**Kick-off memo: solar powered horse and chariot kit**

Our science toy range needs a kit that shows a child sunlight turning into movement. The child builds a horse that walks and pulls a two-wheeled chariot with a standing driver. We have our own toolroom and packing line and plan 100,000 kits a year. It is a cheap product, so cost comes first.

**What it must do**
- Walk on four legs that lift and step, on a smooth level floor in full sun, at 50 mm/s or more with the chariot behind.
- Run only from the panel we already buy: 33.6 x 40.6 x 2.4 mm, 1.2 V, 0.12 W, with a two-pole socket underneath. No battery. Shade stops it.
- Let the child aim the panel in two directions. It must stay where it is put.
- Let the horse be unhitched by hand.
- Be ready for a later set of flapping wings. Each wing has a lever 4 mm wide at the middle of the back. Both levers must be lifted together by at least 6 mm, once per cycle of the legs.

**Limits**
- At most 240 mm long, 85 mm wide and 150 mm high, with the panel in any position.
- At most 60 g built.

**Use and abuse**
- Built by a child of eight or over with a small cross-head screwdriver. No liquid glue and no soldering. The drive must not go together out of step.
- The legs will be held while it runs, and turned by hand.
- It will be picked up by the chariot, with the horse hanging from it.
- A tug on any wire within reach must not load the wire's ends.
- It will stand on sunny window sills, up to 60 °C. It need not survive rain.
- EN 71-1 and ASTM F963 apply. No bare metal ends within reach.

# The design

**What the brief comes down to**

Power is the tightest limit: 0.12 W in full sun. I estimate that walking takes 0.8 N mm at the crank on average and 1.8 N mm at most. Three load cases follow:
- walking
- legs held with the motor stalled
- the horse hanging from the chariot

**1. Legs that really lift**

A one-piece leg swung from the hip is cheapest. At 38.6 mm long and with a 24 mm step it swings ±18°, but the hoof goes back along the arc it came by, so the horse only shuffles.

I use Jansen's linkage on all four legs. A 5 mm crank works two links, 18.8 and 29 mm long. They drive a rocker, a 21 mm thigh, a 22.5 mm tie rod and a lower leg. The hip and shoulder pivots lie 16.8 mm behind and before the crankshaft. One crankshaft with a pin on each flank drives everything, and the pins stand half a turn apart.

**2. A horse that stands on one flank**

With the left pin at the bottom, the right hooves reach 38.6 and 38.4 mm below the crankshaft and the left ones only 36.2 and 36.6 mm. The horse then stands on its right legs and wants to tip: 0.2 N x 12.6 mm = 2.5 N mm.

A single joint at the rump would let it. I hitch the chariot to both shoulder pivots instead, on one cross axis. The horse can pitch, but it cannot roll without lifting a chariot wheel: 0.27 N x 35 mm = 9.5 N mm.

**3. 12,000 rpm inside a neck**

The trunk is 12.6 mm wide inside. A coreless motor of 6 x 12 mm with its 4 mm shaft needs 16 mm, so it can't lie across. It lies along the neck, and a crown gear turns the drive through a right angle.

The ratio is 30/8 x (34/11)³ = 111.

| At the crank | N mm |
|---|---|
| Rated: 0.02 x 111 x 0.65 | 1.4 |
| Stalled: 0.065 x 111 x 0.65 | 4.7 |
| Needed, average / peak (estimates) | 0.8 / 1.8 |

- One stage fewer gives 0.02 x 35.8 x 0.65 = 0.5 N mm, which is too little.
- A worm at 40% efficiency gives 0.9 N mm, with almost no reserve. It would also lock when a child turns the legs.

The wheels share two axes 9 mm apart. The second gear idles on the crankshaft, and the crown and third gears turn on a 1.5 mm spindle. Every mesh pairs acetal with nylon, which suits running dry.

Without losses, the stalled crank carries 0.065 x 111 = 7.2 N mm. That is 1.4 N square to the crank, and 2.9 N in a link that stands 30° from dead centre. I size the links for 3 N; the upper one then carries 3 x 2.8 / 1.46 + 0.9 = 6.7 MPa. The rocker's levers can turn that into 3 x 12.3 / 7 = 5.3 N in a tie rod.

**4. Everything on the flank in layers**

Distances are from the centre plane:

| Layer | mm |
|---|---|
| Trunk | to 7.5 |
| Cam plate | 7.9 to 9.0 |
| Rockers, levers, lower legs | 10.3 to 14.9 |
| Four links on the crank pin | 15.1 to 20.5 |
| Pin heads | to 21.7 |
| Chariot shafts | from 23.8 |

Each link is 1.2 mm thick. On the leg's post it has a long eye that fills the post, so a thin link can't tilt. Four link shapes serve eight places, because each is turned over for the other flank.

Rockers and lower legs are pairs of shells with the levers' eyes trapped between them. Their posts are stepped. On the lower leg, the thigh runs on 4.0 mm, the outer shell is pressed on 3.2 mm and the link runs on 2.9 mm. The steps stop the shell, so pressing hard can't clamp a lever.

**5. Cranks that stay half a turn apart**

The crankshaft is 2 mm steel with hexagon ends. One flat of each end lies deeper, so each cam fits in one position only. Left and right cams can still be swapped, which reverses the wing cams; their hexagons must be made unlike.

The crank plates are also the wing cams. Their radius goes from 6.6 to 13.6 mm, a lift of 7 mm. Both cams lie alike although their pins are opposite, so the wings will beat together. A notch 4.6 mm wide in each flank, under the saddle, takes the lever.

**6. Wires as reins**

The current must get from the chariot to the neck past a hitch that swings. The motor's own leads do this as slack reins. They leave under the muzzle and pass through the saddle's guide and the driver's front hand to a keyed plug. A full turn round a 4 mm post in the head takes a tug at one end, and two pairs of posts under the tray take it at the other. Keys in the hitch stop the chariot at -10° and 90°, so the reins don't carry it while it is hitched.

**7. Chariot and hitch**

Each shaft ends in a peg that reaches 4.2 mm into a sleeve on the shoulder post. Spreading the shafts by that much frees the horse. The strain is about 1.5 x 2.4 x 4.2 / 63² = 0.4%.

The floor snaps down over a cross pin on the shafts' tongue. With the horse hanging, the tongue pries on two pairs of jaws: 0.2 N x 115 / 5.5 = 4.2 N, or nearly 5 N with the shafts' own weight. The jaws are 1.3 mm thick and should let go at about 12 N, which is still to be tested.

The wheels' hubs are closed outside, so the axle's ends are covered. The crankshaft's ends sit inside the cams.

**8. Aiming the panel**

The driver holds the panel up on a stem. The stem's split peg clicks into twelve flutes in his hand. The panel asks 0.08 N x 23 mm = 1.8 N mm, and I expect the clicks to hold 7. A snap fork on the tray's bar gives the second direction by friction. I expect 1.6 N mm against the 0.4 needed, but ABS creeps, so it must be tested after heat.

**9. Materials**

At 100,000 kits a year, moulds pay for every plastic piece. ABS takes the snaps and press fits and stays stiff at 60 °C. Three crush ribs at each press fit between plastic pieces absorb the moulding tolerance. The tyres are natural rubber, for grip.

**Making**
- White and blue ABS: injection moulded, one family mould per colour.
- Gears: acetal and nylon, injection moulded, with the gates kept off the thrust faces.
- Crankshaft, spindle, axle: steel wire, cut to length. The crankshaft also gets an upset collar, formed ends and a knurl, and the axle a knurl under each wheel.
- Tyres: pressed and cured. Sponges: die-cut; the foam must be self-adhesive on both faces, as liquid glue is barred.
- Bought: motor, panel, plug, three 2 x 6 tapping screws.

**Assembly**
1. Press the pinion on the motor and the output gear on the crankshaft.
2. Lay spindle, crown gear, second gear, motor, third gear, crankshaft, saddle and tail in the right body half. Press in the leads and wind them round their post.
3. Close the body with two screws and press on the cams.
4. Close each lower leg round its levers. Put on the inner rocker shell, the levers and the outer shell.
5. Press on the hitch sleeves, lay on the links and press in the pins.
6. Fit the shafts with the third screw.
7. Build floor, sides, axle and wheels, and snap the floor onto the shafts.
8. Add driver, stem, tray and panel. Thread the reins and plug in.

For service, three screws open the body and the shafts, once the pressed pieces outside the body are off.

**Check against the brief**

| Target | Verdict |
|---|---|
| 50 mm/s | To be tested; 108 rpm x 48 mm estimated stride = 87 mm/s |
| Legs lift and step | Met: with the pins level, one fore hoof reaches 37.5 mm below the crankshaft, the other 31.9 |
| Given panel, no battery | Met: the motor takes 1.2 V x 40 mA = 0.05 W of 0.12 W |
| Panel aims and stays | Ranges 211° and 118°; holding to be tested |
| Unhitch by hand | Met: the shafts spring off; to part horse and chariot fully, the reins are unplugged and drawn out |
| Wing lift 6 mm | To be tested with wings; the cams rise 7 mm |
| 240 x 85 x 150 mm | Met: about 212 x 75 x 128 at the panel's worst positions |
| 60 g | About 48 g, estimated; to be weighed |
| Child's build, drive in step | Keyed, but for swapped cams; build to be tested with children |
| Legs held or turned | To be tested; a stalled link carries 3 N at 30° from dead centre, and more nearer to it, still to be worked out |
| Lifted by chariot | To be tested, about 5 N against 12 N |
| Tug on wires | To be tested |
| 60 °C | To be tested, mainly the press fits |
| EN 71-1, ASTM F963 | To be tested; metal ends are covered |
| Low cost | Not costed; 47 different plastic pieces is a lot, so moulds and pieces must be priced before release |

**Weak spots still open**
- The gears' contact ratio falls to about 1.2 with bearing play taken up, so worn bearings will make them rough. Another 0.1 mm brings it to 1.0; a running test must show how soon.
- The cams pass the horse's flanks by 0.4 mm and the saddle's rib by 0.7 mm, which leaves little for end play and tilt: 0.4 - 0.2 - 0.13 = 0.07 mm at the flanks. That gap must grow.
- The floor's jaws strain about 2.6% at each snap, so they suit occasional use. If they whiten or slacken in trials, they need more length.
- Only the grip of one round peg keeps the driver facing forward. The peg and its hole need matching flats, which aren't in the model yet.

design.py (build123d, millimetres) builds the pieces and their assembly, and ends with product, the parts list, where each made piece names the folder of its shop programs. Its other words: bodies: what moves as one, the first standing still; joins: how the copies of a body hold; joints: a tree, each at 0 in the pose drawn; stops: copies that meet at the end of a range; loops: pins that close a linkage; couples: gears, screws, belts and cables; rolls: how it runs on the floor; cables: drawn only; order: each copy with the way it comes from, and how far; show: about six seconds of the product at work; along: threaded on before the wire is fixed; yearly: how many are made in a year; spec: the ratings, loads, sizes and flows of such a product; drives: what moves each axis; balances: it walks, flies, swims or balances. Part 1 of 3:

FILE: design.py
"""Solar Stallion: a solar panel drives a four-legged walking horse, which pulls a chariot and its driver."""

import functools
import math

from build123d import *


# Flat pieces are drawn as seen from the horse's left: x toward the chariot, y up, z outward.

# ---- Moulding and fits
WALL = 1.2
DRAFT, LEAST_DRAFT = 1.5, 0.6
RIB = 1.0
PLAY = 0.2  # running fits, on the diameter and end to end
GRIP, PIN_GRIP, LIGHT_GRIP = 0.04, 0.025, 0.02  # on the diameter, between the crush ribs: pegs, pins, steel shafts
CRUSH, CRUSH_RIB_R, CRUSH_RIBS = 0.2, 0.1, (60, 180, 300)  # three crush ribs in each socket and on each headed pin stand tight by twice the moulding tolerance
SLIP = 0.1  # locating pegs
LEAD_IN = 0.3
POST_D = 3.2  # crank pins, and the seats that the legs' outer shells are pressed on
JOURNAL_D = 2.9  # beyond that seat, for the link: the shell passes it without touching
PEG_D = 2.2  # tie rod, tail and floor pegs
SHOULDER_STEP = 0.8  # thigh and tie rod run on a step this much thicker than the seat, which stops the outer shell
DOWEL_D = 1.6  # locating pegs
EYE_D, EYE_WALL = 5.2, 1.0  # of the links, and of the leg bones
PIN_HEAD_D, PIN_HEAD_T = 5.0, 1.0
PIN_D, PIN_L = 1.1, 3.0
SCREW_D, SCREW_L, SCREW_HEAD_D, SCREW_HEAD_T = 2.0, 6.0, 3.8, 1.66  # pan head tapping screw 2 x 6
SCREW_PILOT, SCREW_CLEAR, SCREW_POCKET, SCREW_BOSS_D = 1.6, 2.3, 4.2, 4.4
SCREW_CLAMP = 1.5  # under the head; the rest of the screw, 2.25 diameters, is in its boss
PILOT_DEPTH = SCREW_L - SCREW_CLAMP + 0.6
SPIGOT = 1.0  # the left body half's screw bosses reach this far into the right half
SCREW_SEAT = SPIGOT + SCREW_CLAMP

# ---- Leg linkage (Jansen's), the same for all four legs
CRANK_THROW = 5.0
CRANK_ANGLE = -90  # the left crank pin; the right one is opposite
PIVOT_X = 16.8  # shoulder and hip pivots, before and behind the crankshaft
UPPER_LINK_L, LOWER_LINK_L = 18.8, 29.0
ROCKER_L, ROCKER_ARM, ROCKER_ANGLE = 12.3, 9.0, 88  # shoulder and haunch: to the link's post, to the rod's peg, and between them
THIGH_L, ROD_L = 21.0, 22.5
KNEE_ARM = 7.5
FORE, HIND = -1, 1
LEFT, RIGHT = 1, -1

# ---- Layers, outward from the centre plane
TRUNK_HALF, NECK_HALF, CHEEK_HALF = 7.5, 5.1, 6.0
CAM_Z, CAM_T = 7.9, 1.1
LEG_Z, LEG_HALF, LEG_PLATE = 12.6, 2.3, 1.15  # 1.3 clear of the cam, which is more than the end play and tilt of both
LEG_GAP = LEG_HALF - LEG_PLATE
LEVER_HALF = 1.9
LINK_Z, LINK_T = LEG_Z + LEG_HALF + PLAY, 1.2
LINK_PITCH = LINK_T + PLAY
UPPER_SLEEVE, LOWER_SLEEVE = 3.2, 4 * LINK_PITCH - PLAY
UPPER_PIN_Z, LOWER_PIN_Z = LINK_Z + UPPER_SLEEVE + PLAY, LINK_Z + LOWER_SLEEVE + PLAY
HITCH_SLEEVE_D, HITCH_SLEEVE_L = 5.8, 8.0
HITCH_POST_L, HITCH_FLAT, HITCH_LEDGE = 3.0, 1.2, 0.6  # the shoulder post runs on into the sleeve, with a flat, up to a ledge

# ---- Horse, about the crankshaft. A third number is the width of the rounded edge there.
TRUNK = [(-25.6, 9, 1.2), (-25.2, 3.5, 1.6), (-24.2, -1.8, 2), (-22, -5.6, 2.4), (-17, -8.4, 3), (-11, -10.3, 3.2), (-5, -11.2, 3.2), (3.3, -10.3, 3.2), (11.5, -7.7, 3),
         (17, -6.3, 3), (21, -5.2, 3), (24.3, -2.6, 3), (25.8, 1.6, 3), (25.7, 6, 3.2), (24, 10, 3.6), (20.8, 12.8, 4), (15.7, 14.2, 4), (10.5, 13.7, 3.5), (5.8, 13, 2.5),
         (0, 13, 2), (-6, 14.2, 1.6), (-11, 16, 1.2), (-16, 16, 1.2), (-20.5, 14.4, 1.2), (-24, 12, 1.2)]
TRUNK_ROUND = 4.5
NECK = [(-36.3, 36), (-39, 34), (-40.3, 29.5), (-38.8, 25), (-35.8, 22.9), (-33.2, 20.8), (-30.4, 16.6), (-27.4, 11.4), (-23.5, 6), (-17, 3), (-11, 5), (-9, 11),
        (-11.6, 16.6), (-15.6, 20.6), (-20.3, 25.7), (-25, 30.2), (-30.5, 33.8)]
NECK_EDGE, NECK_ROUND = 1.5, 2.0
HEAD = [(-51.8, 20.2), (-50.4, 17.7), (-47.5, 17.7), (-44.8, 19.7), (-41.5, 21.7), (-38.5, 21.8), (-36.3, 23.6), (-35.3, 27.4), (-36, 31.4), (-37.6, 34.6), (-39.8, 35.9),
        (-42.3, 35), (-44.6, 33.4), (-46.4, 31.3), (-47.1, 28.4), (-48.7, 25.7), (-50.4, 23)]
HEAD_EDGE, HEAD_ROUND = 1.2, 1.8
CHEEK_X, HEAD_TAPER = -38, 0.024  # the head narrows toward the muzzle by this share a millimetre
EAR = [(-43.9, 33.2), (-41.8, 32.2), (-39.7, 33.2), (-40, 35.8), (-41.5, 38.2), (-42.8, 39.1), (-43.6, 37.6)]
EAR_Z, EAR_T = 2.2, 2.4
HEADPIECE = [(-38.1, 22.2, 1), (-37.8, 25.5, 1), (-37.8, 29, 1), (-38, 32.5, 1), (-38.2, 35.8, 1)]
NOSEBAND = [(-50.2, 23.2, 0.6), (-48, 21.9, 0.6), (-45.3, 19.4, 0.6)]
ROSETTE, ROSETTE_D, BRIDLE_RISE = (-37.8, 28.2), 3.6, 0.4
BIT_RING, BIT_RING_D, CHEEK_STRAP_W = (-46.8, 21), 2.4, 1.2
BODY_SCREWS = [(-27.2, 19.7), (21, 2.2)]  # driven from the right
BODY_DOWELS = [(-43.6, 31.2), (-19.6, -4.8), (10.5, -5.6)]
DOWEL_L = 2.2
POST_FOOT_D, PIVOT_D, PIVOT_BORE = 4.8, 3.4, 3.7  # shoulder and hip posts
SADDLE_HALF, SADDLE_SEAT = 6.5, 10.0
SADDLE_WIDTH, SADDLE_TOP = 13.2, 14.2  # its girth rib lies inside the flanks, clear of the cams with all their end play and tilt
SADDLE_FOOT_HALF, SADDLE_FOOT_W = 3.0, 5.2
GUIDE_HALF, GUIDE_W, GUIDE_TOP = 2.4, 9.0, 19.0
GIRTH_HALF, GIRTH_RISE = 1.0, 0.3
WING_SLOT_W, WING_SLOT_Y = 4.6, 5.0  # the notch under the saddle for a wing's lever, between two small windows
WING_WINDOW_AT, WING_WINDOW = (4.7, 6.9), 2.4
REIN_Y, REIN_Z = 2.1, 16.6
MOUTH, MOUTH_ANGLE = (-44.4, 20.6), -70  # where the leads leave the head
WIRE_D = 0.8
MOUTH_W, MOUTH_DEPTH = 1.0, 2.6  # a notch in the right half alone: both leads lie below its joint face
LEAD_CLIPS = [((-28, 26.4), 155), ((-33.5, 28.7), 165)]  # two pairs of posts that hold the leads down in the right half
LEAD_POST_D, LEAD_GRIP = 1.6, 0.1
SNUB, SNUB_D = (-39.8, 27), 4.0  # the leads take a full turn round this post, so that a pull on the reins doesn't reach the motor

TAIL_PIVOT, TAIL_ANGLE, TAIL_HALF, TAIL_POST_L = (20, 9), -56, 2.2, 1.8
TAIL = [(0, -2.1), (1.9, -0.6), (2.5, 2.6), (4.5, 4.7), (7.5, 4.2), (11, 1.2), (15, -1.2), (20, -2), (25.5, -1.2), (30.5, 1.2), (33, 3.4), (32.4, 4.6), (29.5, 3.8), (25, 3.2),
        (21, 5), (15.5, 8.8), (10.5, 10.8), (5, 10.5), (1, 8.2), (-1.5, 4.2), (-2.1, 0)]
TAIL_STRANDS = [[(4, 7.6, 0.3), (9, 8, 0.45), (14, 5.8, 0.45), (20, 2.4, 0.3)], [(8, 5.8, 0.3), (11.5, 3.8, 0.4), (15.5, 1.3, 0.4), (21, 0, 0.3)]]
TAIL_LOCKS = [[(14.5, 7.4, 1.2), (18, 6.2, 1.1), (21.6, 5.9, 0.5)], [(8.6, 4.4, 0.9), (10.6, 2.2, 1), (12.4, 0.4, 0.5)], [(13.6, 1.4, 0.9), (15.6, -0.6, 1), (17.6, -1.9, 0.5)],
              [(19, -0.4, 0.9), (21.2, -1.2, 1), (23.4, -1.7, 0.5)]]
TAIL_LOCK_HALF = 1.7
TAIL_POST_D, TAIL_BORE, TAIL_BOSS_D = 1.8, 2.2, 4.2  # the tail swings freely and hangs on the rump
TAIL_DOWELS = [(7, 7.5), (22, 1.3)]
TAIL_REST = 8.35  # the slot's lower edge
TAIL_SLOT = [(28, TAIL_REST), (28, 17), (17.4, 17), (17.4, TAIL_REST)]
TAIL_RANGE = [0, 72]

CAM = [(-1.4, 6.4), (-4.2, 5.2), (-6.1, 3), (-8.5, 2), (-12, 2.4), (-13.4, 1.4), (-13.5, -1.7), (-12.2, -5.4), (-9, -8.6), (-4.7, -10.2), (0, -9.4), (4.4, -6.8), (7.4, -2.8),
       (7.4, 2), (3.6, 5.6)]  # the snail that lifts a wing, with the left crank pin on +x
CAM_HUB_D, CAM_HUB_Z = 4.2, 14.4
CRANK_FOOT_D = 4.6

SHOULDER = [(0, -2.9), (2.2, -1.9), (2.9, 0.3), (1.7, 2.5), (-0.4, 4), (-1.1, 6.1), (0.2, 8.6), (2.5, 10.9), (2.6, 13.5), (0.2, 15.1), (-4.3, 14), (-8, 11.3), (-10.7, 7.2), (-11.7, 2.8),
            (-11.2, -0.9), (-9, -2.1), (-6, -1.6), (-2.9, -1.9)]
HAUNCH = [(0, -2.9), (3.4, -2.1), (6.6, -2), (9.6, -2.1), (11.5, 0.3), (12.2, 3.8), (12.8, 6.5), (11.2, 8.1), (7.6, 9.7), (4.4, 11.2), (2.4, 13.9), (0, 15.1), (-2.5, 13.7), (-2.5, 10.8),
          (-1.1, 7.4), (-1.4, 3.8), (-2.8, 0.8), (-2.2, -1.9)]
HOOF = {FORE: (0.4, -16.4), HIND: (-1.4, -16.4)}
HOOF_R = 1.8
FORE_CANNON = [(2.8, 0), (1.6, 2.3), (-1, 2.6), (-4.2, 1.5), (-7.2, 2.3), (-9.5, 1.2), (-9.4, -1.4), (-7.1, -2.9), (-5.5, -6), (-3.4, -11.5), (-1.5, -16.8), (0.4, -18.2), (2.2, -17),
               (2.3, -11.5), (2.1, -6), (2.2, -2.8)]
HIND_CANNON = [(-2.8, 0), (-2.5, -2.8), (-2.5, -6), (-2.9, -11.5), (-3.2, -16.9), (-1.4, -18.2), (0.5, -16.9), (2.8, -11.5), (5.2, -6), (7.1, -2.9), (9.4, -1.4), (9.5, 1.2), (7.2, 2.3),
               (4.2, 1.5), (1, 2.6), (-1.6, 2.3)]
LEG_EDGE, LEG_RIM, LEG_RELIEF = 0.5, 1.1, 3.4
ROCKER_BOSS_D = 4.6  # the two shells meet on it round the link's post
# Levers hang from their upper eye: across, down, half width; then how far from each eye they stay thin.
FOREARM = [(0, -1.4, 1.5), (-0.9, -5.5, 1.6), (-1.3, -10, 1.3), (-0.8, -15, 1.1), (0, -19.6, 1)], (5.6, 4.2)
FORE_ROD = [(0, -1.2, 1.2), (-0.6, -6, 1.4), (-1.1, -11, 1.3), (-1.2, -16.5, 1.1), (-0.2, -21.3, 1)], (4.2, 4.4)
GASKIN = [(-1, -0.9, 1.5), (-4, -3.4, 1.7), (-5.4, -7.4, 1.6), (-4.2, -11.6, 1.4), (-1.8, -15, 1.2), (-0.3, -19.6, 1)], (5.2, 4.2)
HIND_ROD = [(0, -1.2, 1.1), (0.3, -3.8, 1.2), (-1.4, -7, 1.3), (-2, -9.4, 1.4), (-0.2, -12.6, 1.2), (1.7, -15.8, 1.2), (1, -18.6, 1), (0.2, -21.3, 1)], (4.2, 4.2)
UPPER_LINK_W, UPPER_LINK_BOW = 2.7, 2.8
LOWER_LINK_W, LOWER_LINK_BOW = 4.0, 4.5

# ---- Drive: 8:30 through the crown gear, then three times 11:34, 111:1 in all
MODULE, PRESSURE_ANGLE, BACKLASH = 0.4, 20, 0.08
MOTOR_TEETH, CROWN_TEETH, PINION_TEETH, WHEEL_TEETH = 8, 30, 11, 34
SHIFT, MOTOR_SHIFT = 0.25, 0.1
STAGE = WHEEL_TEETH / PINION_TEETH
GEAR_CENTRES = MODULE * (PINION_TEETH + WHEEL_TEETH) / 2
SPINDLE_ANGLE, MOTOR_ANGLE = 188, 124
SPINDLE_D, SPINDLE_L = 1.5, 13.4
CRANKSHAFT_D, CRANKSHAFT_L = 2.0, 27.0
CRANK_HEX, CRANK_KEY = 1.7, 0.55  # one flat of each hexagon end lies only this far from the axis, so that a cam fits in one position
COLLAR_D, COLLAR_T = 2.8, 0.5  # the output gear is pressed against it
GEAR_PLAY, END_PLAY = 0.15, 0.1
# Addendum and dedendum. The wheels' long teeth keep a contact ratio of 1.2 when the bearings' play is taken up, and 1.0 with 0.1 more.
PINION_FORM, WHEEL_FORM, MOTOR_FORM = (1.0, 1.55), (1.3, 1.25), (1.0, 1.25)
GEAR_T, GEAR_HUB_WALL = 0.9, 0.8
# The undersides of the four wheels. The third stands 0.76 over the motor's pinion; end play takes 0.2 of that and tilt 0.25.
CROWN_Z, SECOND_Z, THIRD_Z, OUTPUT_Z = -3.1, -0.4, 2.8, 4.4
CROWN_TOP, SECOND_TOP, THIRD_TOP, OUTPUT_TOP = 0.8, OUTPUT_Z - COLLAR_T - END_PLAY, 5.4, TRUNK_HALF - WALL - END_PLAY
THIRD_FOOT = CROWN_TOP + END_PLAY
SECOND_FOOT, CUP_DEPTH = -4.9, 1.3  # the second gear's hub stands in a cup of the right half until the crankshaft goes in
GATE_WELL_R, GATE_WELL_D, GATE_WELL_DEPTH = 3.4, 1.4, 0.3  # sinks the gate's stub in the web of the crown and output gears, clear of their thrust faces
GATE_NOTCH_W, GATE_NOTCH_DEPTH = 1.1, 0.5  # and in the hub's end of the two double gears
CROWN_FACE = (5.85, 6.7)
CROWN_TIP = -1.4
MOTOR_PINION_AT, MOTOR_PINION_L = 5.2, 2.5  # from the spindle
PINION_CAP_D, PINION_CAP_T = 2.0, 0.8  # closes its bore: the motor's shaft stops on it
MOTOR_D, MOTOR_L, MOTOR_SHAFT_D, MOTOR_SHAFT_L, MOTOR_NOSE_D = 6, 12, 0.8, 4, 2.2
MOTOR_AT = MOTOR_PINION_AT + MOTOR_SHAFT_L
CRADLE_HALF, CRADLE_INSET = 2.2, 2.0
CLIP_L, CLIP_WRAP, CLIP_WINDOW = 3.0, 1.4, (6.0, 1.7)
SPINDLE_SEAT = {LEFT: THIRD_TOP + PLAY, RIGHT: END_PLAY - CROWN_Z}
MOTOR_RPM, MOTOR_TORQUE, MOTOR_STALL, EFFICIENCY = 12000, 0.00002, 0.000065, 0.65  # N m at 40 mA, and at the panel's 100 mA
RATIO = CROWN_TEETH / MOTOR_TEETH * STAGE ** 3

# ---- Chariot
AXLE_X, AXLE_D, AXLE_L = 101.5, 2.0, 73.0
TYRE_D, TYRE_W, TYRE_STRETCH = 33.0, 3.2, 0.6
AXLE_Z = TYRE_D / 2
RIM_D, RIM_T, RIM_W, RIM_RIDGE = 29.4, 1.6, 3.0, 0.4
WHEEL_Y, HUB_D, HUB_IN, HUB_OUT = 35.2, 5.4, 2.8, 2.3
SPOKES, SPOKE_T = 5, 2.0
SPOKE = [(0, 2.2, 0.7), (0.9, 4.5, 0.7), (1.5, 6.3, 0.8), (-0.2, 8, 0.9), (-2, 9.8, 1.2), (-2, 11.6, 1.3), (-1.1, 13, 0.9)]
FLOOR_X, FLOOR_L, FLOOR_W, FLOOR_H, FLOOR_T = 82.0, 46.0, 47.5, 3.8, 1.3
FLOOR_PEGS, FLOOR_PEG_Z, FLOOR_PEG_L = (-10.1, 18.8), 2.4, 4.2  # from the axle
FLOOR_TOP = AXLE_Z + FLOOR_PEG_Z + 2.3
FLOOR_HOLES, FLOOR_HOLE_D = (5.2, 15.2, 24, 38.5), 3.0  # from the front edge; the driver stands in the third
FLOOR_CLIP_X, FLOOR_CLIP_Y = 10.5, 8.0  # a pair of jaws hangs under each of the floor's two windows
FLOOR_WINDOW_W, FLOOR_JAW_W, FLOOR_JAW_T = 5.0, 3.2, 1.3  # the jaws carry the horse when the toy is lifted by its chariot
FLOOR_GUIDE_X, FLOOR_GUIDE_L = 3.4, 5.8  # the tongue's guides end short of the jaws, which spring toward them
TONGUE_L, TONGUE_T, TONGUE_HALF = 17.0, 1.3, 6.0
TONGUE_Z = FLOOR_TOP - FLOOR_H - TONGUE_T
CROSS_PIN_D, CROSS_PIN_HALF = 3.2, 10.2  # on the tongue: the floor's jaws snap over it from above
CROSS_PIN_Z = FLOOR_TOP - FLOOR_H - CROSS_PIN_D / 2
BARB = 0.35  # each jaw gives this much over 5 of free length
STEM_TOP = TONGUE_Z + 3.4
SHAFT_ROWS = [  # x, inner and outer y, middle z, height
    (-25.5, 23.8, 26.2, 38.1, 3.8), (-17, 23.9, 26.3, 38.7, 3.6), (-4, 24.1, 26.5, 39.6, 3.4), (14, 24.3, 26.7, 39, 3.2), (29, 24, 26.5, 35.4, 3.2), (39, 22.8, 25.5, 30.4, 3.3),
    (46.5, 20.2, 23.3, 25.6, 3.4), (52, 15.8, 20.2, 22, 3.4), (55.5, 10.4, 16.6, 20, 3.3), (57.6, 4.8, 13.4, 18.8, 3.2), (59.2, -1.5, 10.6, 18.2, 3.2), (61.4, -6, 8, 17.9, 3.1),
    (67, -5.4, 5.4, 17.8, 2.8)]
STEM_X = 61.0
SHAFT_SCREW, SHAFT_BOSS_HALF = (63.5, 16.2), 6.1  # under the fork
SHAFT_DOWEL = (77, (TONGUE_Z + STEM_TOP) / 2)
HITCH_BOSS_D, HITCH_PEG_D = 4.0, 2.6  # each shaft's peg turns in its sleeve, and springs out of it when the shafts are spread
HITCH_KEY_R, HITCH_KEY_ANGLE, HITCH_KEY_L = 1.9, 50, 2.8  # a key on the peg meets the ends of a wide keyway in the sleeve
HITCH_RANGE = [-10, 90]  # between those stops the reins stay slack; walking takes -6 to 3
SIDE_Y, SIDE_HALF, SIDE_RIM, SIDE_WEB = 29.8, 2.0, 1.3, (0.2, 1.5)
SIDE = [(35.7, 1.4), (34.4, 3.1), (31.4, 3.1), (27.9, 3.4), (25, 5.8), (22.6, 8.3), (19.8, 7.9), (17, 7.6), (14.2, 10.3), (11.4, 13.1), (8.2, 12.4), (4.4, 9.5), (-1.2, 8.2), (-6, 10.1),
        (-8.3, 13.8), (-7.3, 18), (-4, 21), (-1.2, 20.5), (-1.2, 17.6), (-3, 15.4), (-1.6, 13.3), (2.2, 12.9), (6.8, 15.4), (9.5, 20.8), (9.3, 27.5), (6.4, 32.5), (2.1, 33.6), (-2, 31.1),
        (-5.1, 26.9), (-8.2, 25.7), (-12.6, 26.4), (-16.4, 24.6), (-18.1, 20.8), (-18.6, 17.7), (-21, 16.7), (-23.9, 14.7), (-25.5, 10.4), (-24.3, 5), (-20.6, 0.2), (-15.6, -2.4),
        (-10.3, -1.8), (-6.6, 0.2), (-3.6, -0.4), (-1.6, -2.2), (1.6, -2.5), (5, -1.6), (7.4, 0.4), (9.4, 2.4), (13.4, 1.3), (19.1, -1.1), (26.2, -2), (32.5, -0.8)]
SCROLL = [(-18.4, 16.9, 0.6), (-14.2, 15, 0.6), (-11.6, 11, 0.6), (-12.6, 6.8, 0.6), (-16.4, 5.2, 0.6), (-19.6, 7.8, 0.6), (-18.6, 11.2, 0.6), (-15.8, 11, 0.6), (-15.6, 8.8, 0.7)]
SIDE_BOSS_D = 4.4

# ---- Driver, about the peg under his rear foot
DRIVER_X = FLOOR_X + FLOOR_HOLES[2]
DRIVER_HALF, DRIVER_WEB, DRIVER_RIM, DRIVER_PEG_L = 2.2, 0.8, 1.1, 3.6
DRIVER = [(-21.3, 0.5), (-20.2, 0.1), (-17.5, 0.1), (-14.8, 0.1), (-13.5, 0.8), (-10.7, 7.2), (-7.6, 12.8), (-5.9, 14.8), (-4.7, 12.6), (-2.7, 8.9), (-2, 4.3), (-2.2, 0.9), (-1.2, 0.1), (2, 0.1),
          (5.2, 0.1), (6.3, 0.8), (4.8, 5), (2.2, 10.7), (1.6, 15.7), (3.5, 19.6), (7.4, 22.9), (9.4, 27.3), (9, 32.9), (7, 38.3), (6.4, 42), (9.1, 45), (12.7, 49.3), (14.5, 55.1),
          (14.2, 61), (12.3, 64), (10, 62.4), (10.1, 58.6), (9.9, 54.3), (8, 50.4), (4.6, 48.8), (-2, 48.5), (-8, 45.4), (-12.8, 44.6), (-17.2, 45.2), (-19, 43.6), (-18, 40.6),
          (-13.6, 39), (-8.4, 39), (-3.8, 39.2), (-1.6, 35.6), (-1.3, 29.5), (-3, 25.4), (-7.5, 21), (-12.8, 15.2), (-17.7, 8), (-20.6, 2.4)]
DRIVER_HEAD, DRIVER_HEAD_D = (-3.6, 53.5), 20.4
HAND, HAND_D, HAND_HALF = (10.1, 63.1), 6.8, 3.0
THIGH_CREASE = [(-6.2, 15.2, 0.5), (-3.6, 18.2, 0.5), (0, 20.2, 0.5), (4.6, 21.2, 0.5)]
REIN_HAND, REIN_HAND_D, REIN_HAND_HALF = (-21.4, 45.4), 7.8, 1.3  # the plug is threaded through this ring

# ---- Solar module
STEM_TILT, TRAY_ROLL = 45, -10  # both set by hand
STEM_L, STEM_W, STEM_T, STEM_BLOCK = 16.5, 3.8, 3.4, 4.6
STEM_STUB_L = 3.0
STEM_Y = HAND_HALF + END_PLAY + STEM_BLOCK / 2
# The stem's peg is split. A tooth on each prong clicks into the hand's flutes and catches behind their floor; at rest the prongs are straight.
# They hold 7 N mm, and the panel's weight asks 2.
STEM_PEG_D, STEM_PEG_L, STEM_SLIT = 3.0, 2 * HAND_HALF, 1.0
HAND_BORE = STEM_PEG_D + GEAR_PLAY
FLUTES, FLUTE_R, FLUTE_L, CLICK = 12, 1.85, 1.9, 0.2  # each prong gives by CLICK between two flutes
BAR_D, BAR_DROP = 3.0, 2.8
FORK_T, FORK_MOUTH, FORK_REACH = 1.2, 2.4, 2.3
# The fork's jaws bear 10 MPa and hold 1.6 N mm; the panel's weight asks 0.4.
FORK_GRIP, FORK_SLOT_L = 0.25, 8.0  # the jaws are moulded this much closer than the bar, and spring over this length
STEM_RANGE, TRAY_RANGE = [-186, 25], [-63, 55]
TRAY_L, TRAY_W, TRAY_H, TRAY_R, TRAY_RIM = 37.0, 44.0, 3.4, 3.0, 1.4
TRAY_WINDOW, TRAY_LUG_T = 7.4, 1.6
TRAY_SLOT_AT, TRAY_SLOT = (0, -15), (26, 6.6)
HOUSING_AT, HOUSING = (8, 16.4), (17, 8.4, 2.6)  # round the panel's socket, under one corner
TRAY_CLIPS = [(-10, 16.4), (-13.5, 16.4)]  # two pairs of posts grip the leads, so that a pull on the reins doesn't reach the plug
PANEL_L, PANEL_W, PANEL_T = 33.6, 40.6, 2.4
CELLS, CELL_FIELD, CELL_T = 3, (30, 37), 0.4
SPONGE_L, SPONGE_W, SPONGE_T, SPONGE_R, SPONGE_X = 6.0, 21.0, 1.0, 1.0, 12.0
SOCKET_AT, SOCKET = (4.5, 16.4), (4.5, 3.5, 4.5)  # JST B2B-ZR header under the panel
PLUG, PLUG_NOSE, PLUG_PITCH = (4.5, 3.4, 5.0), (3.5, 2.3, 3.0), 1.5  # JST ZHR-2


# ---- Geometry of the linkage and the gear train

def polar(origin, radius, angle):
    return origin[0] + radius * math.cos(math.radians(angle)), origin[1] + radius * math.sin(math.radians(angle))


def heading(start, end):
    return math.degrees(math.atan2(end[1] - start[1], end[0] - start[0]))


def meet(a, from_a, b, from_b, turn):
    """The point at these distances from a and b; turn 1 takes the one to the left of the line from a to b."""
    span = math.dist(a, b)
    return polar(a, from_a, heading(a, b) + turn * math.degrees(math.acos((from_a ** 2 + span ** 2 - from_b ** 2) / (2 * from_a * span))))


def leg(end, side, crank_angle=CRANK_ANGLE):
    """The six pivots of one leg."""
    pivot, crank = (end * PIVOT_X, 0), polar((0, 0), side * CRANK_THROW, crank_angle)
    top = meet(pivot, ROCKER_L, crank, UPPER_LINK_L, -end)
    knee = meet(pivot, THIGH_L, crank, LOWER_LINK_L, end)
    rod_top = polar(pivot, ROCKER_ARM, heading(pivot, top) - end * ROCKER_ANGLE)
    return {"pivot": pivot, "crank": crank, "top": top, "knee": knee, "rod top": rod_top, "rod foot": meet(knee, KNEE_ARM, rod_top, ROD_L, -end)}


def cannon_angle(end, pivots):
    return heading(pivots["knee"], pivots["rod foot"]) + 90 * (end - 1)


def hoof_depth(end, side):
    pivots = leg(end, side)
    return HOOF_R - polar(pivots["knee"], math.hypot(*HOOF[end]), heading((0, 0), HOOF[end]) + cannon_angle(end, pivots))[1]


def meshed(angle, teeth, toward, other_teeth):
    """The angle of the gear that lies in direction toward and meshes with one that stands at angle."""
    return toward + 180 - (180 - teeth * (toward - angle)) / other_teeth


CRANK_Z = max(hoof_depth(end, side) for end in (FORE, HIND) for side in (LEFT, RIGHT))
SPINDLE = polar((0, 0), GEAR_CENTRES, SPINDLE_ANGLE)
THIRD_ANGLE = meshed(0, WHEEL_TEETH, SPINDLE_ANGLE, PINION_TEETH)
SECOND_ANGLE = meshed(THIRD_ANGLE, WHEEL_TEETH, SPINDLE_ANGLE + 180, PINION_TEETH)
CROWN_ANGLE = meshed(SECOND_ANGLE, WHEEL_TEETH, SPINDLE_ANGLE, PINION_TEETH)
ROTOR_ANGLE = (180 - CROWN_TEETH * (CROWN_ANGLE - MOTOR_ANGLE)) / MOTOR_TEETH


# ---- Outlines and features that many pieces share

def spans(points, like=None):
    """The four Bezier poles of each span of a smooth closed curve through points; like gives the outline whose spacing it takes."""
    like, count = like or points, len(points)
    places = [Vector(*p[:2]) for p in points]
    steps = [math.dist(a[:2], b[:2]) ** 0.75 for a, b in zip(like, like[1:] + like[:1])]
    runs = [(b - a) / step for a, b, step in zip(places, places[1:] + places[:1], steps)]
    slopes = runs[:]
    for k in list(range(count)) * 12:
        slopes[k] = ((runs[k - 1] * 3 - slopes[k - 1]) * steps[k] + (runs[k] * 3 - slopes[(k + 1) % count]) * steps[k - 1]) / (2 * (steps[k] + steps[k - 1]))
    return [(a, a + p * step / 3, b - q * step / 3, b) for a, b, p, q, step in zip(places, places[1:] + places[:1], slopes, slopes[1:] + slopes[:1], steps)]


def outline(points):
    return Face(Wire([Edge.make_bezier(*poles) for poles in spans(points)]))


def inward(points, tangents):
    """The directions into an outline, square to these tangents."""
    hand = math.copysign(1, sum(a[0] * b[1] - a[1] * b[0] for a, b in zip(points, points[1:] + points[:1])))
    return [Vector(-t.Y, t.X).normalized() * hand for t in tangents]


def shrunk(points, rim):
    """The outline of a recess that leaves a rim of even width."""
    samples = [(edge % (k / count), edge @ (k / count)) for edge in (Edge.make_bezier(*poles) for poles in spans(points)) for count in [round(edge.length / 0.3)] for k in range(count)]
    fine = [(p.X, p.Y) for _, p in samples]
    kept = []
    for (x, y), normal in zip(fine, inward(points, [t for t, _ in samples])):
        place = (x + normal.X * rim, y + normal.Y * rim)
        if min(math.dist(place, p) for p in fine) > 0.995 * rim:
            gap = math.dist(place, kept[-1][0]) if kept else rim * 10
            if gap > 3 or gap > 0.8 and normal.get_angle(kept[-1][1]) * gap > 35:
                kept.append((place, normal))
    return [place for k, (place, _) in enumerate(kept) if k == 0 or math.dist(place, kept[0][0]) > 0.8]


def ribbon(stations):
    """The outline of a round-ended band through stations (x, y, half width)."""
    centres = [Vector(x, y) for x, y, _ in stations]
    ways = [(centres[min(k + 1, len(centres) - 1)] - centres[max(k - 1, 0)]).normalized() for k in range(len(centres))]
    left, right = ([c + Vector(-w.Y, w.X) * s[2] * hand for c, w, s in zip(centres, ways, stations)] for hand in (1, -1))
    return [(p.X, p.Y) for p in (*right, centres[-1] + ways[-1] * stations[-1][2], *left[::-1], centres[0] - ways[0] * stations[0][2])]


def pillow(points, base, top, edge, rise, wall=0.0, taper=0.0, about=0.0):
    """A solid on an outline, from base to top, with drafted sides that end in a rounded edge, edge wide and rise high.
    With wall it is the room inside such a solid. taper lowers the top toward -x, from x = about."""
    way, normals = math.copysign(1, top - base), inward(points, [poles[1] - poles[0] for poles in spans(points)])
    height, rise = abs(top - base) - wall, max(rise - wall, 0.5)
    widths = [max((p[2] if len(p) > 2 else edge) - wall, 0.3) for p in points]

    def ring(up, share):
        moved = [Vector(*p[:2]) + n * (wall + up * math.tan(math.radians(DRAFT)) + share * w) for p, n, w in zip(points, normals, widths)]
        return [[(p.X, p.Y, base + way * up * (1 + taper * (p.X - about))) for p in poles] for poles in spans([(p.X, p.Y) for p in moved], points)]

    flank = [ring(-1 if wall else 0, 0), ring(height - rise, 0)]
    crown = [flank[1], ring(height - rise * 0.48, 0), ring(height - rise * 0.08, 0.42), ring(height, 1)]
    sides = [Face.make_bezier_surface(list(patch)) for rings in (flank, crown) for patch in zip(*rings)]
    ends = [Face(Wire([Edge.make_bezier(*poles) for poles in end])) for end in (flank[0], crown[-1])]
    return Solid(Shell(sides + ends)).fix()


def rod(at, d, start, end, mode=Mode.ADD, draft=0.0, lead=0.0):
    """A round feature along z from start to end, d across at its end. lead chamfers a peg's end; a negative one flares a hole's mouth at start."""
    way = math.copysign(1, end - start)
    r, root = d / 2, d / 2 + abs(end - start) * math.tan(math.radians(draft))
    if lead < 0:
        steps = [(root - lead * 0.6, start), (root, start - way * lead), (r, end)]
    elif lead:
        steps = [(root, start), (r, end - way * lead), (r - lead * 0.6, end)]
    else:
        steps = [(root, start), (r, end)]
    profile = Face(Wire.make_polygon([(at[0] + x, at[1], z) for x, z in [(0, start), *steps, (0, end)]]))
    add(Solid.revolve(profile, 360, Axis((at[0], at[1], 0), (0, 0, 1))), mode=mode)


def bore(at, d, start, end, lead=LEAD_IN):
    """A through hole with a lead-in at both ends."""
    way, r = math.copysign(1, end - start), d / 2
    steps = [(0, start), (r + lead * 0.6, start), (r, start + way * lead), (r, end - way * lead), (r + lead * 0.6, end), (0, end)]
    add(Solid.revolve(Face(Wire.make_polygon([(at[0] + x, at[1], z) for x, z in steps])), 360, Axis((at[0], at[1], 0), (0, 0, 1))), mode=Mode.SUBTRACT)


def prism(face, start, end, mode=Mode.ADD, draft=0.0):
    """A flat shape extruded along z from start to end; draft narrows it on the way."""
    extrude(Pos(0, 0, start) * face, abs(end - start), dir=(0, 0, math.copysign(1, end - start)), taper=draft, mode=mode)


def block(at, size, start, end, mode=Mode.ADD, draft=0.0, angle=0.0):
    """A rectangular feature along z, of this size at its end."""
    grow = 2 * abs(end - start) * math.tan(math.radians(draft))
    ends = [Pos(at[0], at[1], z) * Rot(0, 0, angle) * Wire.make_rect(size[0] + g, size[1] + g) for z, g in ((start, grow), (end, 0))]
    add(Solid.make_loft(ends, ruled=True), mode=mode)


def polygon(points):
    return Face(Wire.make_polygon(points))


def keyed_hexagon(across):
    """The section of the crankshaft's ends: a hexagon whose flat on +x lies deeper than the others."""
    key = CRANK_KEY - (CRANK_HEX - across) / 2
    corner = (across / 2 - key * math.cos(math.radians(60))) / math.sin(math.radians(60))
    return polygon([(key, corner), *(polar((0, 0), across / math.sqrt(3), angle) for angle in (90, 150, 210, 270)), (key, -corner)])


def flatted(d):
    """The section of the post inside a hitch sleeve, with its flat on +x."""
    return Face(Wire.make_circle(d / 2)) - Pos(HITCH_FLAT - (PIVOT_D - d) / 2 + d / 2, 0) * Face(Wire.make_rect(d, d))


def sector(radius, middle, angle):
    rim = [polar((0, 0), radius, middle + share * angle) for share in (-0.5, 0, 0.5)]
    return Face(Wire([Edge.make_line((0, 0), rim[0]), Edge.make_three_point_arc(*rim), Edge.make_line(rim[2], (0, 0))]))


def socket(at, d, start, end, grip=GRIP, shape=None):
    """A tight hole for a peg d across, round unless shape makes its section, with three crush ribs and a lead-in at start."""
    section = shape(d - grip) if shape else Face(Wire.make_circle((d - grip) / 2))
    for angle in CRUSH_RIBS:
        section -= Face(Wire.make_circle(CRUSH_RIB_R, Plane(polar((0, 0), (d - CRUSH) / 2 + CRUSH_RIB_R, angle))))
    prism(Pos(*at) * section, start, end, Mode.SUBTRACT)
    rod(at, d - CRUSH - SLIP, start, start + math.copysign(LEAD_IN + SLIP, end - start), Mode.SUBTRACT, draft=38)


def pin_post(at, start, end, d=POST_D, draft=0.0):
    """A pivot post whose end takes a headed pin."""
    rod(at, d, start, end, draft=draft, lead=LEAD_IN)
    rod(at, PIN_D - PIN_GRIP, end, end - PIN_L - 0.4, Mode.SUBTRACT, lead=-LEAD_IN)


def lead_clip(at, angle, start, end):
    """Two posts with tapered tips, between which the leads are pressed down, one on the other."""
    for hand in (1, -1):
        rod(polar(at, (LEAD_POST_D + WIRE_D - LEAD_GRIP) / 2, angle + hand * 90), LEAD_POST_D, start, end, lead=2 * LEAD_IN)


def handed(shape, side):
    """The piece for the left side as it is, that for the right side mirrored."""
    with BuildPart() as piece:
        add(shape if side == LEFT else shape.mirror(Plane.XY))
    return piece.part


# ---- Body

def along_motor(distance, across=0.0):
    return polar(polar(SPINDLE, distance, MOTOR_ANGLE), across, MOTOR_ANGLE - 90)


@functools.cache
def horse_form(wall=0.0):
    """Half of trunk, neck and head with the saddle's seat; with wall, the room inside."""
    with BuildPart() as form:
        add(pillow(TRUNK, 0, TRUNK_HALF, 0, TRUNK_ROUND, wall))
        block((0, SADDLE_SEAT + 5), (2 * (SADDLE_HALF + wall) + PLAY, 10 + 2 * wall), TRUNK_HALF + 1, -1.5, Mode.SUBTRACT, draft=LEAST_DRAFT)
        add(pillow(NECK, 0, NECK_HALF, NECK_EDGE, NECK_ROUND, wall))
        add(pillow(HEAD, 0, CHEEK_HALF, HEAD_EDGE, HEAD_ROUND, wall, HEAD_TAPER, CHEEK_X))
    return form.part


def motor_cylinder(d, start, end):
    return Solid.make_cylinder(d / 2, end - start, Plane(along_motor(MOTOR_AT + start), z_dir=polar((0, 0), 1, MOTOR_ANGLE)))


def body_room(side):
    """The room inside one half, less the bosses and ribs that stand in it."""
    end = SPIGOT if side == RIGHT else -1.5
    with BuildPart() as bosses:
        # the motor's cradle: a stop at each end and two seats
        for distance, reach in ((-RIB / 2 - 0.1, 1.5), (CRADLE_INSET, 1.8), (MOTOR_L - CRADLE_INSET, 1.8), (MOTOR_L + RIB / 2 + 0.1, 1.8)):
            block(along_motor(MOTOR_AT + distance), (RIB, 2 * CRADLE_HALF), TRUNK_HALF, reach, draft=LEAST_DRAFT, angle=MOTOR_ANGLE)
        add(motor_cylinder(MOTOR_D - SLIP, 0.5, MOTOR_L - 0.5), mode=Mode.SUBTRACT)
        for at, tie, width in zip(BODY_SCREWS, (MOTOR_ANGLE + 90, 0), (RIB, 3.6 if side == RIGHT else RIB)):
            rod(at, SCREW_POCKET + 2 * RIB if side == RIGHT else SCREW_BOSS_D, TRUNK_HALF, end, draft=LEAST_DRAFT)
            block(polar(at, 3.2, tie), (3, width), TRUNK_HALF, end, draft=LEAST_DRAFT, angle=tie)
        for at in BODY_DOWELS:
            rod(at, DOWEL_D + 2 * RIB, TRUNK_HALF, -1.5, draft=LEAST_DRAFT)
        rod(SNUB, SNUB_D, TRUNK_HALF, -1.5, draft=LEAST_DRAFT)
        rod(SNUB, SNUB_D - 2 * RIB, -1.5, TRUNK_HALF, Mode.SUBTRACT, draft=LEAST_DRAFT)
        rod(TAIL_PIVOT, TAIL_BOSS_D - RIB if side == RIGHT else TAIL_BOSS_D, TRUNK_HALF, TAIL_HALF + PLAY / 2, draft=1)
        rod(SPINDLE, SPINDLE_D + 2 * RIB, TRUNK_HALF, SPINDLE_SEAT[side], draft=1)
        if side == RIGHT:
            cup, cup_floor = CRANKSHAFT_D + 2 * GEAR_HUB_WALL + 2 * PLAY, END_PLAY - SECOND_FOOT
            rod((0, 0), cup + 2 * RIB, TRUNK_HALF, cup_floor - CUP_DEPTH, draft=1)
            rod((0, 0), cup, cup_floor - CUP_DEPTH, cup_floor, Mode.SUBTRACT, draft=1, lead=-LEAD_IN)
            # backs the crown gear's rim behind the motor's pinion, so that it can't tilt out of mesh
            block(along_motor(sum(CROWN_FACE) / 2), (RIB, 2 * RIB), TRUNK_HALF, SPINDLE_SEAT[side], draft=LEAST_DRAFT, angle=MOTOR_ANGLE)
            for at, angle in LEAD_CLIPS:
                lead_clip(at, angle, TRUNK_HALF, PLAY)
    with BuildPart() as room:
        add(horse_form(WALL))
        add(bosses.part, mode=Mode.SUBTRACT)
    return room.part


def clip_windows(end):
    """The two windows through which the mould forms the barbs of the motor's clips."""
    with BuildPart() as windows:
        for hand in (1, -1):
            block(along_motor(MOTOR_AT + MOTOR_L / 2, hand * (MOTOR_D - SLIP - CLIP_WINDOW[1]) / 2), CLIP_WINDOW, TRUNK_HALF + 1, end, draft=LEAST_DRAFT, angle=MOTOR_ANGLE)
    return windows.part


def wing_windows():
    with BuildPart() as windows:
        block((0, WING_SLOT_Y + 5), (WING_SLOT_W, 10), TRUNK_HALF + 1, TRUNK_HALF - WALL, draft=DRAFT)
        for end in (FORE, HIND):
            block((end * WING_WINDOW_AT[0], WING_WINDOW_AT[1]), (WING_WINDOW, WING_WINDOW), TRUNK_HALF + 1, TRUNK_HALF - WALL, draft=DRAFT)
    return windows.part


def motor_clips():
    inside = (MOTOR_D - SLIP) / 2
    barb = math.sqrt(inside ** 2 - CLIP_WRAP ** 2)
    across = Plane(along_motor(MOTOR_AT + MOTOR_L / 2), x_dir=polar((0, 0), 1, MOTOR_ANGLE + 90), z_dir=polar((0, 0), 1, MOTOR_ANGLE))
    with BuildPart() as clips:
        with BuildSketch(across):
            for hand in (1, -1):
                Polygon(*[(hand * x, z) for x, z in ((inside, TRUNK_HALF), (inside, 0), (barb, 0), (barb, -CLIP_WRAP), (inside + 0.1, -CLIP_WRAP - 0.9), (inside + RIB, -CLIP_WRAP - 0.9),
                                                     (inside + RIB + 0.15, TRUNK_HALF))][::hand], align=None)
            Circle(inside, mode=Mode.SUBTRACT)
        extrude(amount=CLIP_L / 2, both=True)
        add(horse_form(WALL / 2) + Solid.make_box(60, 60, 3, Plane((-40, -10, -3.5))), mode=Mode.INTERSECT)
    return clips.part


@functools.cache
def horse_skin():
    """Half of the horse's outside, with ear and bridle."""
    with BuildPart() as skin:
        add(horse_form())
        add(pillow(EAR, EAR_Z, EAR_Z + EAR_T, 0.6, 1))
        add(pillow(ribbon(HEADPIECE), 0, CHEEK_HALF + BRIDLE_RISE, 0.4, 0.8))
        add(pillow(ribbon(NOSEBAND), 0, CHEEK_HALF + BRIDLE_RISE, 0.3, 0.6, 0, HEAD_TAPER, CHEEK_X))
        strap = [(*polar(BIT_RING, share * math.dist(BIT_RING, ROSETTE), heading(BIT_RING, ROSETTE)), CHEEK_STRAP_W / 2) for share in (0, 0.1, 0.3, 0.5, 0.7, 0.9, 1)]
        add(pillow(ribbon(strap), 0, CHEEK_HALF + BRIDLE_RISE - 0.1, 0.3, 0.6, 0, HEAD_TAPER, CHEEK_X))
        for at, d in ((ROSETTE, ROSETTE_D), (BIT_RING, BIT_RING_D)):
            cheek = CHEEK_HALF * (1 + HEAD_TAPER * (at[0] - CHEEK_X))
            rod(at, d, cheek - 0.8, cheek + 2 * BRIDLE_RISE, lead=LEAD_IN)
    return skin.part


def body_half(side):
    foot = LEG_Z - LEG_HALF - PLAY
    with BuildPart() as posts:
        for end in (FORE, HIND):
            rod((end * PIVOT_X, 0), POST_FOOT_D, TRUNK_HALF - 0.6, foot, draft=DRAFT)
        rod((-PIVOT_X, 0), PIVOT_D, foot, LINK_Z, draft=LEAST_DRAFT)
        rod((-PIVOT_X, 0), PIVOT_D, LINK_Z, LINK_Z + HITCH_POST_L, lead=LEAD_IN)
        block((HITCH_FLAT + 1 - PIVOT_X, 0), (2, PIVOT_D), LINK_Z + HITCH_POST_L, LINK_Z, Mode.SUBTRACT)
        pin_post((PIVOT_X, 0), foot, LINK_Z, PIVOT_D, LEAST_DRAFT)
        rod((0, 0), CRANKSHAFT_D + 2 * RIB, TRUNK_HALF - 0.6, CAM_Z - PLAY)
        if side == RIGHT:
            for at in BODY_DOWELS:
                rod(at, DOWEL_D, 0, -DOWEL_L, lead=LEAD_IN)
            add(motor_clips())
        else:
            for at in BODY_SCREWS:
                rod(at, SCREW_BOSS_D - PLAY, 0, -SPIGOT)
    with BuildPart() as holes:
        for end in (FORE, HIND):
            rod((end * PIVOT_X, 0), POST_FOOT_D - 2 * WALL, TRUNK_HALF - WALL - 0.5, foot - WALL, draft=DRAFT)  # cores out the post's foot
        if side == LEFT:
            rod(SPINDLE, SPINDLE_D + SLIP, SPINDLE_SEAT[side], SPINDLE_L / 2 + END_PLAY, lead=-LEAD_IN)
        # openings for the saddle's foot, the tail and the leads
        block((0, SADDLE_SEAT - WALL / 2), (2 * SADDLE_FOOT_HALF + PLAY, 2 * WALL), -1, (WALL + PLAY) / 2)
        prism(polygon(TAIL_SLOT), -1, TAIL_HALF + PLAY / 2)
        if side == RIGHT:
            block(MOUTH, (4, MOUTH_W), -1, MOUTH_DEPTH, draft=DRAFT, angle=MOUTH_ANGLE)
            for at in BODY_SCREWS:
                rod(at, SCREW_POCKET, TRUNK_HALF + 1, SCREW_SEAT, draft=LEAST_DRAFT)
                rod(at, SCREW_CLEAR, SCREW_SEAT, -0.5)
            add(clip_windows(0))
        else:
            for at in BODY_DOWELS:
                rod(at, DOWEL_D + SLIP, 0, DOWEL_L + 0.4, lead=-LEAD_IN)
            rod(TAIL_PIVOT, TAIL_POST_D + PLAY, TAIL_HALF + PLAY / 2, TAIL_HALF + TAIL_POST_L + 0.4, lead=-LEAD_IN)
            for at in BODY_SCREWS:
                rod(at, SCREW_PILOT, -SPIGOT, PILOT_DEPTH - SPIGOT, draft=LEAST_DRAFT, lead=-LEAD_IN)
    with BuildPart() as half:
        add(horse_skin())
        add(body_room(side), mode=Mode.SUBTRACT)
        add(posts.part)
        add(holes.part, mode=Mode.SUBTRACT)
        add(wing_windows(), mode=Mode.SUBTRACT)
        bore((0, 0), CRANKSHAFT_D + GEAR_PLAY, END_PLAY - SECOND_FOOT if side == RIGHT else TRUNK_HALF - WALL, CAM_Z - PLAY)
        if side == RIGHT:
            socket(SPINDLE, SPINDLE_D, SPINDLE_SEAT[side], SPINDLE_L / 2, LIGHT_GRIP)
            rod(TAIL_PIVOT, TAIL_POST_D, TAIL_HALF + PLAY / 2, -TAIL_HALF - TAIL_POST_L, draft=LEAST_DRAFT, lead=LEAD_IN)
    return handed(half.part, side)


def make_body_left():
    return body_half(LEFT)


def make_body_right():
    return body_half(RIGHT)


def tail_half(side):
    with BuildPart() as half:
        add(pillow(TAIL, 0, TAIL_HALF, 0.7, 1.4))
        for lock in TAIL_LOCKS:
            add(pillow(ribbon(lock), 0, TAIL_LOCK_HALF, 0.3, 0.9))
        for strand in TAIL_STRANDS:
            prism(outline(ribbon(strand)), TAIL_HALF + 1, TAIL_HALF - 0.3, Mode.SUBTRACT)
        rod((0, 0), TAIL_BORE, TAIL_HALF, 0, Mode.SUBTRACT, lead=-PLAY)
        for at in TAIL_DOWELS:
            if side == RIGHT:
                rod(at, PEG_D, 0, -PEG_D / 2, lead=PLAY)
            else:
                socket(at, PEG_D, 0, PEG_D / 2 + SLIP)
    return handed(half.part, side)


def make_tail_left():
    return tail_half(LEFT)


def make_tail_right():
    return tail_half(RIGHT)


def make_saddle():
    """Seen from the front, z along the horse: a cover for the back, the reins' two hooks, and a foot that the body halves trap."""
    under = SADDLE_SEAT - WALL - SLIP

    def both(points):
        return polygon([*points, *((-x, y) for x, y in reversed(points))])

    with BuildPart() as saddle:
        for swell, reach in ((0, SADDLE_HALF), (GIRTH_RISE, GUIDE_HALF), (2 * GIRTH_RISE, GIRTH_HALF)):
            with BuildSketch(mode=Mode.PRIVATE) as cover:
                with Locations((0, SADDLE_SEAT + 0.1)):
                    Rectangle(SADDLE_WIDTH + 2 * swell, SADDLE_TOP + swell - SADDLE_SEAT - 0.1, align=(Align.CENTER, Align.MIN))
                fillet(cover.vertices().group_by(Axis.Y)[-1], 2.6 + swell)
            extrude(cover.sketch, reach, both=True, taper=LEAST_DRAFT)
        with BuildSketch(mode=Mode.PRIVATE) as hollow:
            with Locations((0, SADDLE_SEAT - 1)):
                Rectangle(SADDLE_WIDTH - 2 * WALL, SADDLE_TOP - WALL - SADDLE_SEAT + 1, align=(Align.CENTER, Align.MIN))
            fillet(hollow.vertices().group_by(Axis.Y)[-1], 1.4)
        extrude(hollow.sketch, SADDLE_HALF + 1, both=True, taper=-LEAST_DRAFT, mode=Mode.SUBTRACT)
        foot = both([(SADDLE_FOOT_W / 2, under - RIB), (SADDLE_FOOT_W / 2, under), (WALL / 2, under), (WALL / 2, SADDLE_TOP - 0.5)])
        extrude(foot, SADDLE_FOOT_HALF, both=True)
        for swell, reach in ((0, GUIDE_HALF - 0.1), (GIRTH_RISE, GIRTH_HALF)):
            with BuildSketch(mode=Mode.PRIVATE) as guide:
                with Locations((0, GUIDE_TOP + swell)):
                    Rectangle(GUIDE_W + 2 * swell, GUIDE_TOP + swell - SADDLE_TOP - 1.7, align=(Align.CENTER, Align.MAX))
                fillet(guide.vertices().group_by(Axis.Y)[-1], 1.6 + swell)
                with Locations((0, SADDLE_TOP)):
                    Rectangle(2 * RIB, 2, align=(Align.CENTER, Align.MIN))
                with Locations((-REIN_Y, REIN_Z - 1), (REIN_Y, REIN_Z - 1)):
                    SlotOverall(3.8, 2 * (REIN_Y - RIB), 90, mode=Mode.SUBTRACT)
            extrude(guide.sketch, reach, both=True)
    return saddle.part

# ---- Legs

def leg_half(points, outer, post, post_end, peg, relief, hub=None):
    """One shell of a rocker or a lower leg, z = 0 on their joint face. The inner one carries the link's post and the rod's peg, the outer one is pressed on them."""
    way = 1 if outer else -1
    with BuildPart() as half:
        add(pillow(points, 0, way * LEG_HALF, LEG_EDGE, 1.6 * LEG_EDGE))
        prism(outline(shrunk(points, LEG_RIM)), -way, way * LEG_GAP, Mode.SUBTRACT)
        block((0, relief * (20 - LEG_RELIEF)), (40, 40), -way, way * LEG_GAP, Mode.SUBTRACT)
        seat = 0 if hub else LEG_GAP  # where the outer shell stops: on a rocker's boss, or on the step that carries the thigh
        if hub:
            rod(post, ROCKER_BOSS_D, way * LEG_GAP, 0)
            bore(hub, PIVOT_BORE, way * LEG_GAP, way * LEG_HALF, PLAY)
        elif not outer:
            rod(post, POST_D + SHOULDER_STEP, -LEG_GAP, seat, lead=0.1)
        if outer:
            socket(post, POST_D, seat, LEG_HALF)
            socket(peg, PEG_D, LEG_GAP, LEG_HALF)
        else:
            rod(post, POST_D, seat, LEG_HALF, lead=PLAY)
            pin_post(post, LEG_HALF, post_end - LEG_Z, JOURNAL_D)
            rod(peg, PEG_D + SHOULDER_STEP, -LEG_GAP, LEG_GAP, lead=0.1)
            rod(peg, PEG_D, LEG_GAP, LEG_HALF + LEAD_IN, lead=LEAD_IN)
    return half.part


@functools.cache
def rocker(end, outer):
    return leg_half(SHOULDER if end == FORE else HAUNCH, outer, (0, ROCKER_L), UPPER_PIN_Z, polar((0, 0), ROCKER_ARM, 90 - end * ROCKER_ANGLE), -1, (0, 0))


@functools.cache
def cannon(end, outer):
    return leg_half(FORE_CANNON if end == FORE else HIND_CANNON, outer, (0, 0), LOWER_PIN_Z, (end * KNEE_ARM, 0), 1)


def make_shoulder_inner_left():
    return handed(rocker(FORE, False), LEFT)


def make_shoulder_inner_right():
    return handed(rocker(FORE, False), RIGHT)


def make_shoulder_outer_left():
    return handed(rocker(FORE, True), LEFT)


def make_shoulder_outer_right():
    return handed(rocker(FORE, True), RIGHT)


def make_haunch_inner_left():
    return handed(rocker(HIND, False), LEFT)


def make_haunch_inner_right():
    return handed(rocker(HIND, False), RIGHT)


def make_haunch_outer_left():
    return handed(rocker(HIND, True), LEFT)


def make_haunch_outer_right():
    return handed(rocker(HIND, True), RIGHT)


def make_fore_cannon_inner_left():
    return handed(cannon(FORE, False), LEFT)


def make_fore_cannon_inner_right():
    return handed(cannon(FORE, False), RIGHT)


def make_fore_cannon_outer_left():
    return handed(cannon(FORE, True), LEFT)


def make_fore_cannon_outer_right():
    return handed(cannon(FORE, True), RIGHT)


def make_hind_cannon_inner_left():
    return handed(cannon(HIND, False), LEFT)


def make_hind_cannon_inner_right():
    return handed(cannon(HIND, False), RIGHT)


def make_hind_cannon_outer_left():
    return handed(cannon(HIND, True), LEFT)


def make_hind_cannon_outer_right():
    return handed(cannon(HIND, True), RIGHT)


def lever(shape, length, bores):
    """A leg bone with an eye at each end, thinned where it lies between the shells."""
    (stations, thin), eye_half, eyes = shape, LEG_GAP - PLAY / 2, ((0, 0), (0, -length))
    with BuildPart() as bone:
        for way in (1, -1):
            add(pillow(ribbon(stations), 0, way * LEVER_HALF, 0.45, 0.7))
            for at, reach in zip(eyes, thin):
                rod(at, 2 * reach, way * (LEVER_HALF + 1), way * eye_half, Mode.SUBTRACT)
        for at, d in zip(eyes, bores):
            rod(at, d + 2 * EYE_WALL, -eye_half, eye_half)
            bore(at, d, -eye_half, eye_half)
    return bone.part


def make_forearm():
    return lever(FOREARM, THIGH_L, (PIVOT_BORE, POST_D + SHOULDER_STEP + PLAY))


def make_gaskin():
    return lever(GASKIN, THIGH_L, (PIVOT_BORE, POST_D + SHOULDER_STEP + PLAY))


def make_fore_rod():
    return lever(FORE_ROD, ROD_L, [PEG_D + SHOULDER_STEP + PLAY] * 2)


def make_hind_rod():
    return lever(HIND_ROD, ROD_L, [PEG_D + SHOULDER_STEP + PLAY] * 2)


def link(length, width, bow, layer, sleeve):
    """A curved link in one of the crank pin's four layers, with a long eye for the leg's post. z = 0 is the middle of its bar."""
    radius = (length ** 2 / 4 + bow ** 2) / (2 * abs(bow))
    centre, foot = (length / 2, bow - math.copysign(radius, bow)), -layer * LINK_PITCH - LINK_T / 2
    with BuildPart() as bar:
        with BuildSketch():
            with BuildLine():
                for swell in (width / 2, -width / 2):
                    ThreePointArc(*(polar(centre, radius + swell, heading(centre, p)) for p in ((0, 0), (length / 2, bow), (length, 0))))
                for p in ((0, 0), (length, 0)):
                    Line(*(polar(centre, radius + swell, heading(centre, p)) for swell in (width / 2, -width / 2)))
            make_face()
            Circle(EYE_D / 2)
        extrude(amount=LINK_T / 2, both=True)
        for end in (foot, foot + sleeve):
            rod((length, 0), EYE_D, 0, end, draft=LEAST_DRAFT)
        rod((0, 0), POST_D + PLAY, -LINK_T / 2, LINK_T / 2, Mode.SUBTRACT, lead=-LEAD_IN)
        rod((length, 0), JOURNAL_D + PLAY, foot, foot + sleeve, Mode.SUBTRACT, lead=-LEAD_IN)
    return bar.part


# Each link serves one end on the left and, turned over, the other end on the right.
def make_upper_link_a():
    return link(UPPER_LINK_L, UPPER_LINK_W, UPPER_LINK_BOW, 0, UPPER_SLEEVE)


def make_upper_link_b():
    return link(UPPER_LINK_L, UPPER_LINK_W, -UPPER_LINK_BOW, 1, UPPER_SLEEVE)


def make_lower_link_a():
    return link(LOWER_LINK_L, LOWER_LINK_W, LOWER_LINK_BOW, 3, LOWER_SLEEVE)


def make_lower_link_b():
    return link(LOWER_LINK_L, LOWER_LINK_W, -LOWER_LINK_BOW, 2, LOWER_SLEEVE)


def crank_cam(side):
    """The two snails lie alike, so that the wings beat together; the crank pins lie opposite."""
    pin = (side * CRANK_THROW, 0)
    with BuildPart() as cam:
        add(pillow(CAM, 0, CAM_T, 0.3, 0.5))
        rod((0, 0), CAM_HUB_D, 0, CAM_HUB_Z - CAM_Z, draft=LEAST_DRAFT, lead=LEAD_IN)
        rod(pin, CRANK_FOOT_D, 0, LINK_Z - PLAY - CAM_Z, draft=1)
        block((pin[0] / 2, 0), (CRANK_THROW, 2 * RIB), 0, CAM_HUB_Z - CAM_Z - 2 * PLAY, draft=1)
        pin_post(pin, LINK_Z - PLAY - CAM_Z, LOWER_PIN_Z - CAM_Z)
        rod(pin, CRANK_FOOT_D - 2 * WALL, 0, LINK_Z - PLAY - CAM_Z - WALL, Mode.SUBTRACT, draft=1)
        socket((0, 0), CRANK_HEX, 0, CRANKSHAFT_L / 2 - CAM_Z, LIGHT_GRIP, keyed_hexagon)
        rod((0, 0), RIB, CRANKSHAFT_L / 2 - CAM_Z, CAM_HUB_Z - CAM_Z, Mode.SUBTRACT)  # the shaft's end stops on the ledge round this vent
    return handed(cam.part, side)


def make_crank_cam_left():
    return crank_cam(LEFT)


def make_crank_cam_right():
    return crank_cam(RIGHT)


def make_pin():
    with BuildPart() as pin:
        Cylinder(PIN_HEAD_D / 2, PIN_HEAD_T, align=(Align.CENTER, Align.CENTER, Align.MIN))
        fillet(pin.edges().sort_by(Axis.Z)[-1], 0.4)
        rod((0, 0), PIN_D, 0, -PIN_L, lead=LEAD_IN)
        for angle in CRUSH_RIBS:
            rod(polar((0, 0), (PIN_D - PIN_GRIP + CRUSH) / 2 - CRUSH_RIB_R, angle), 2 * CRUSH_RIB_R, 0, 2 * LEAD_IN - PIN_L, lead=CRUSH_RIB_R)
    return pin.part
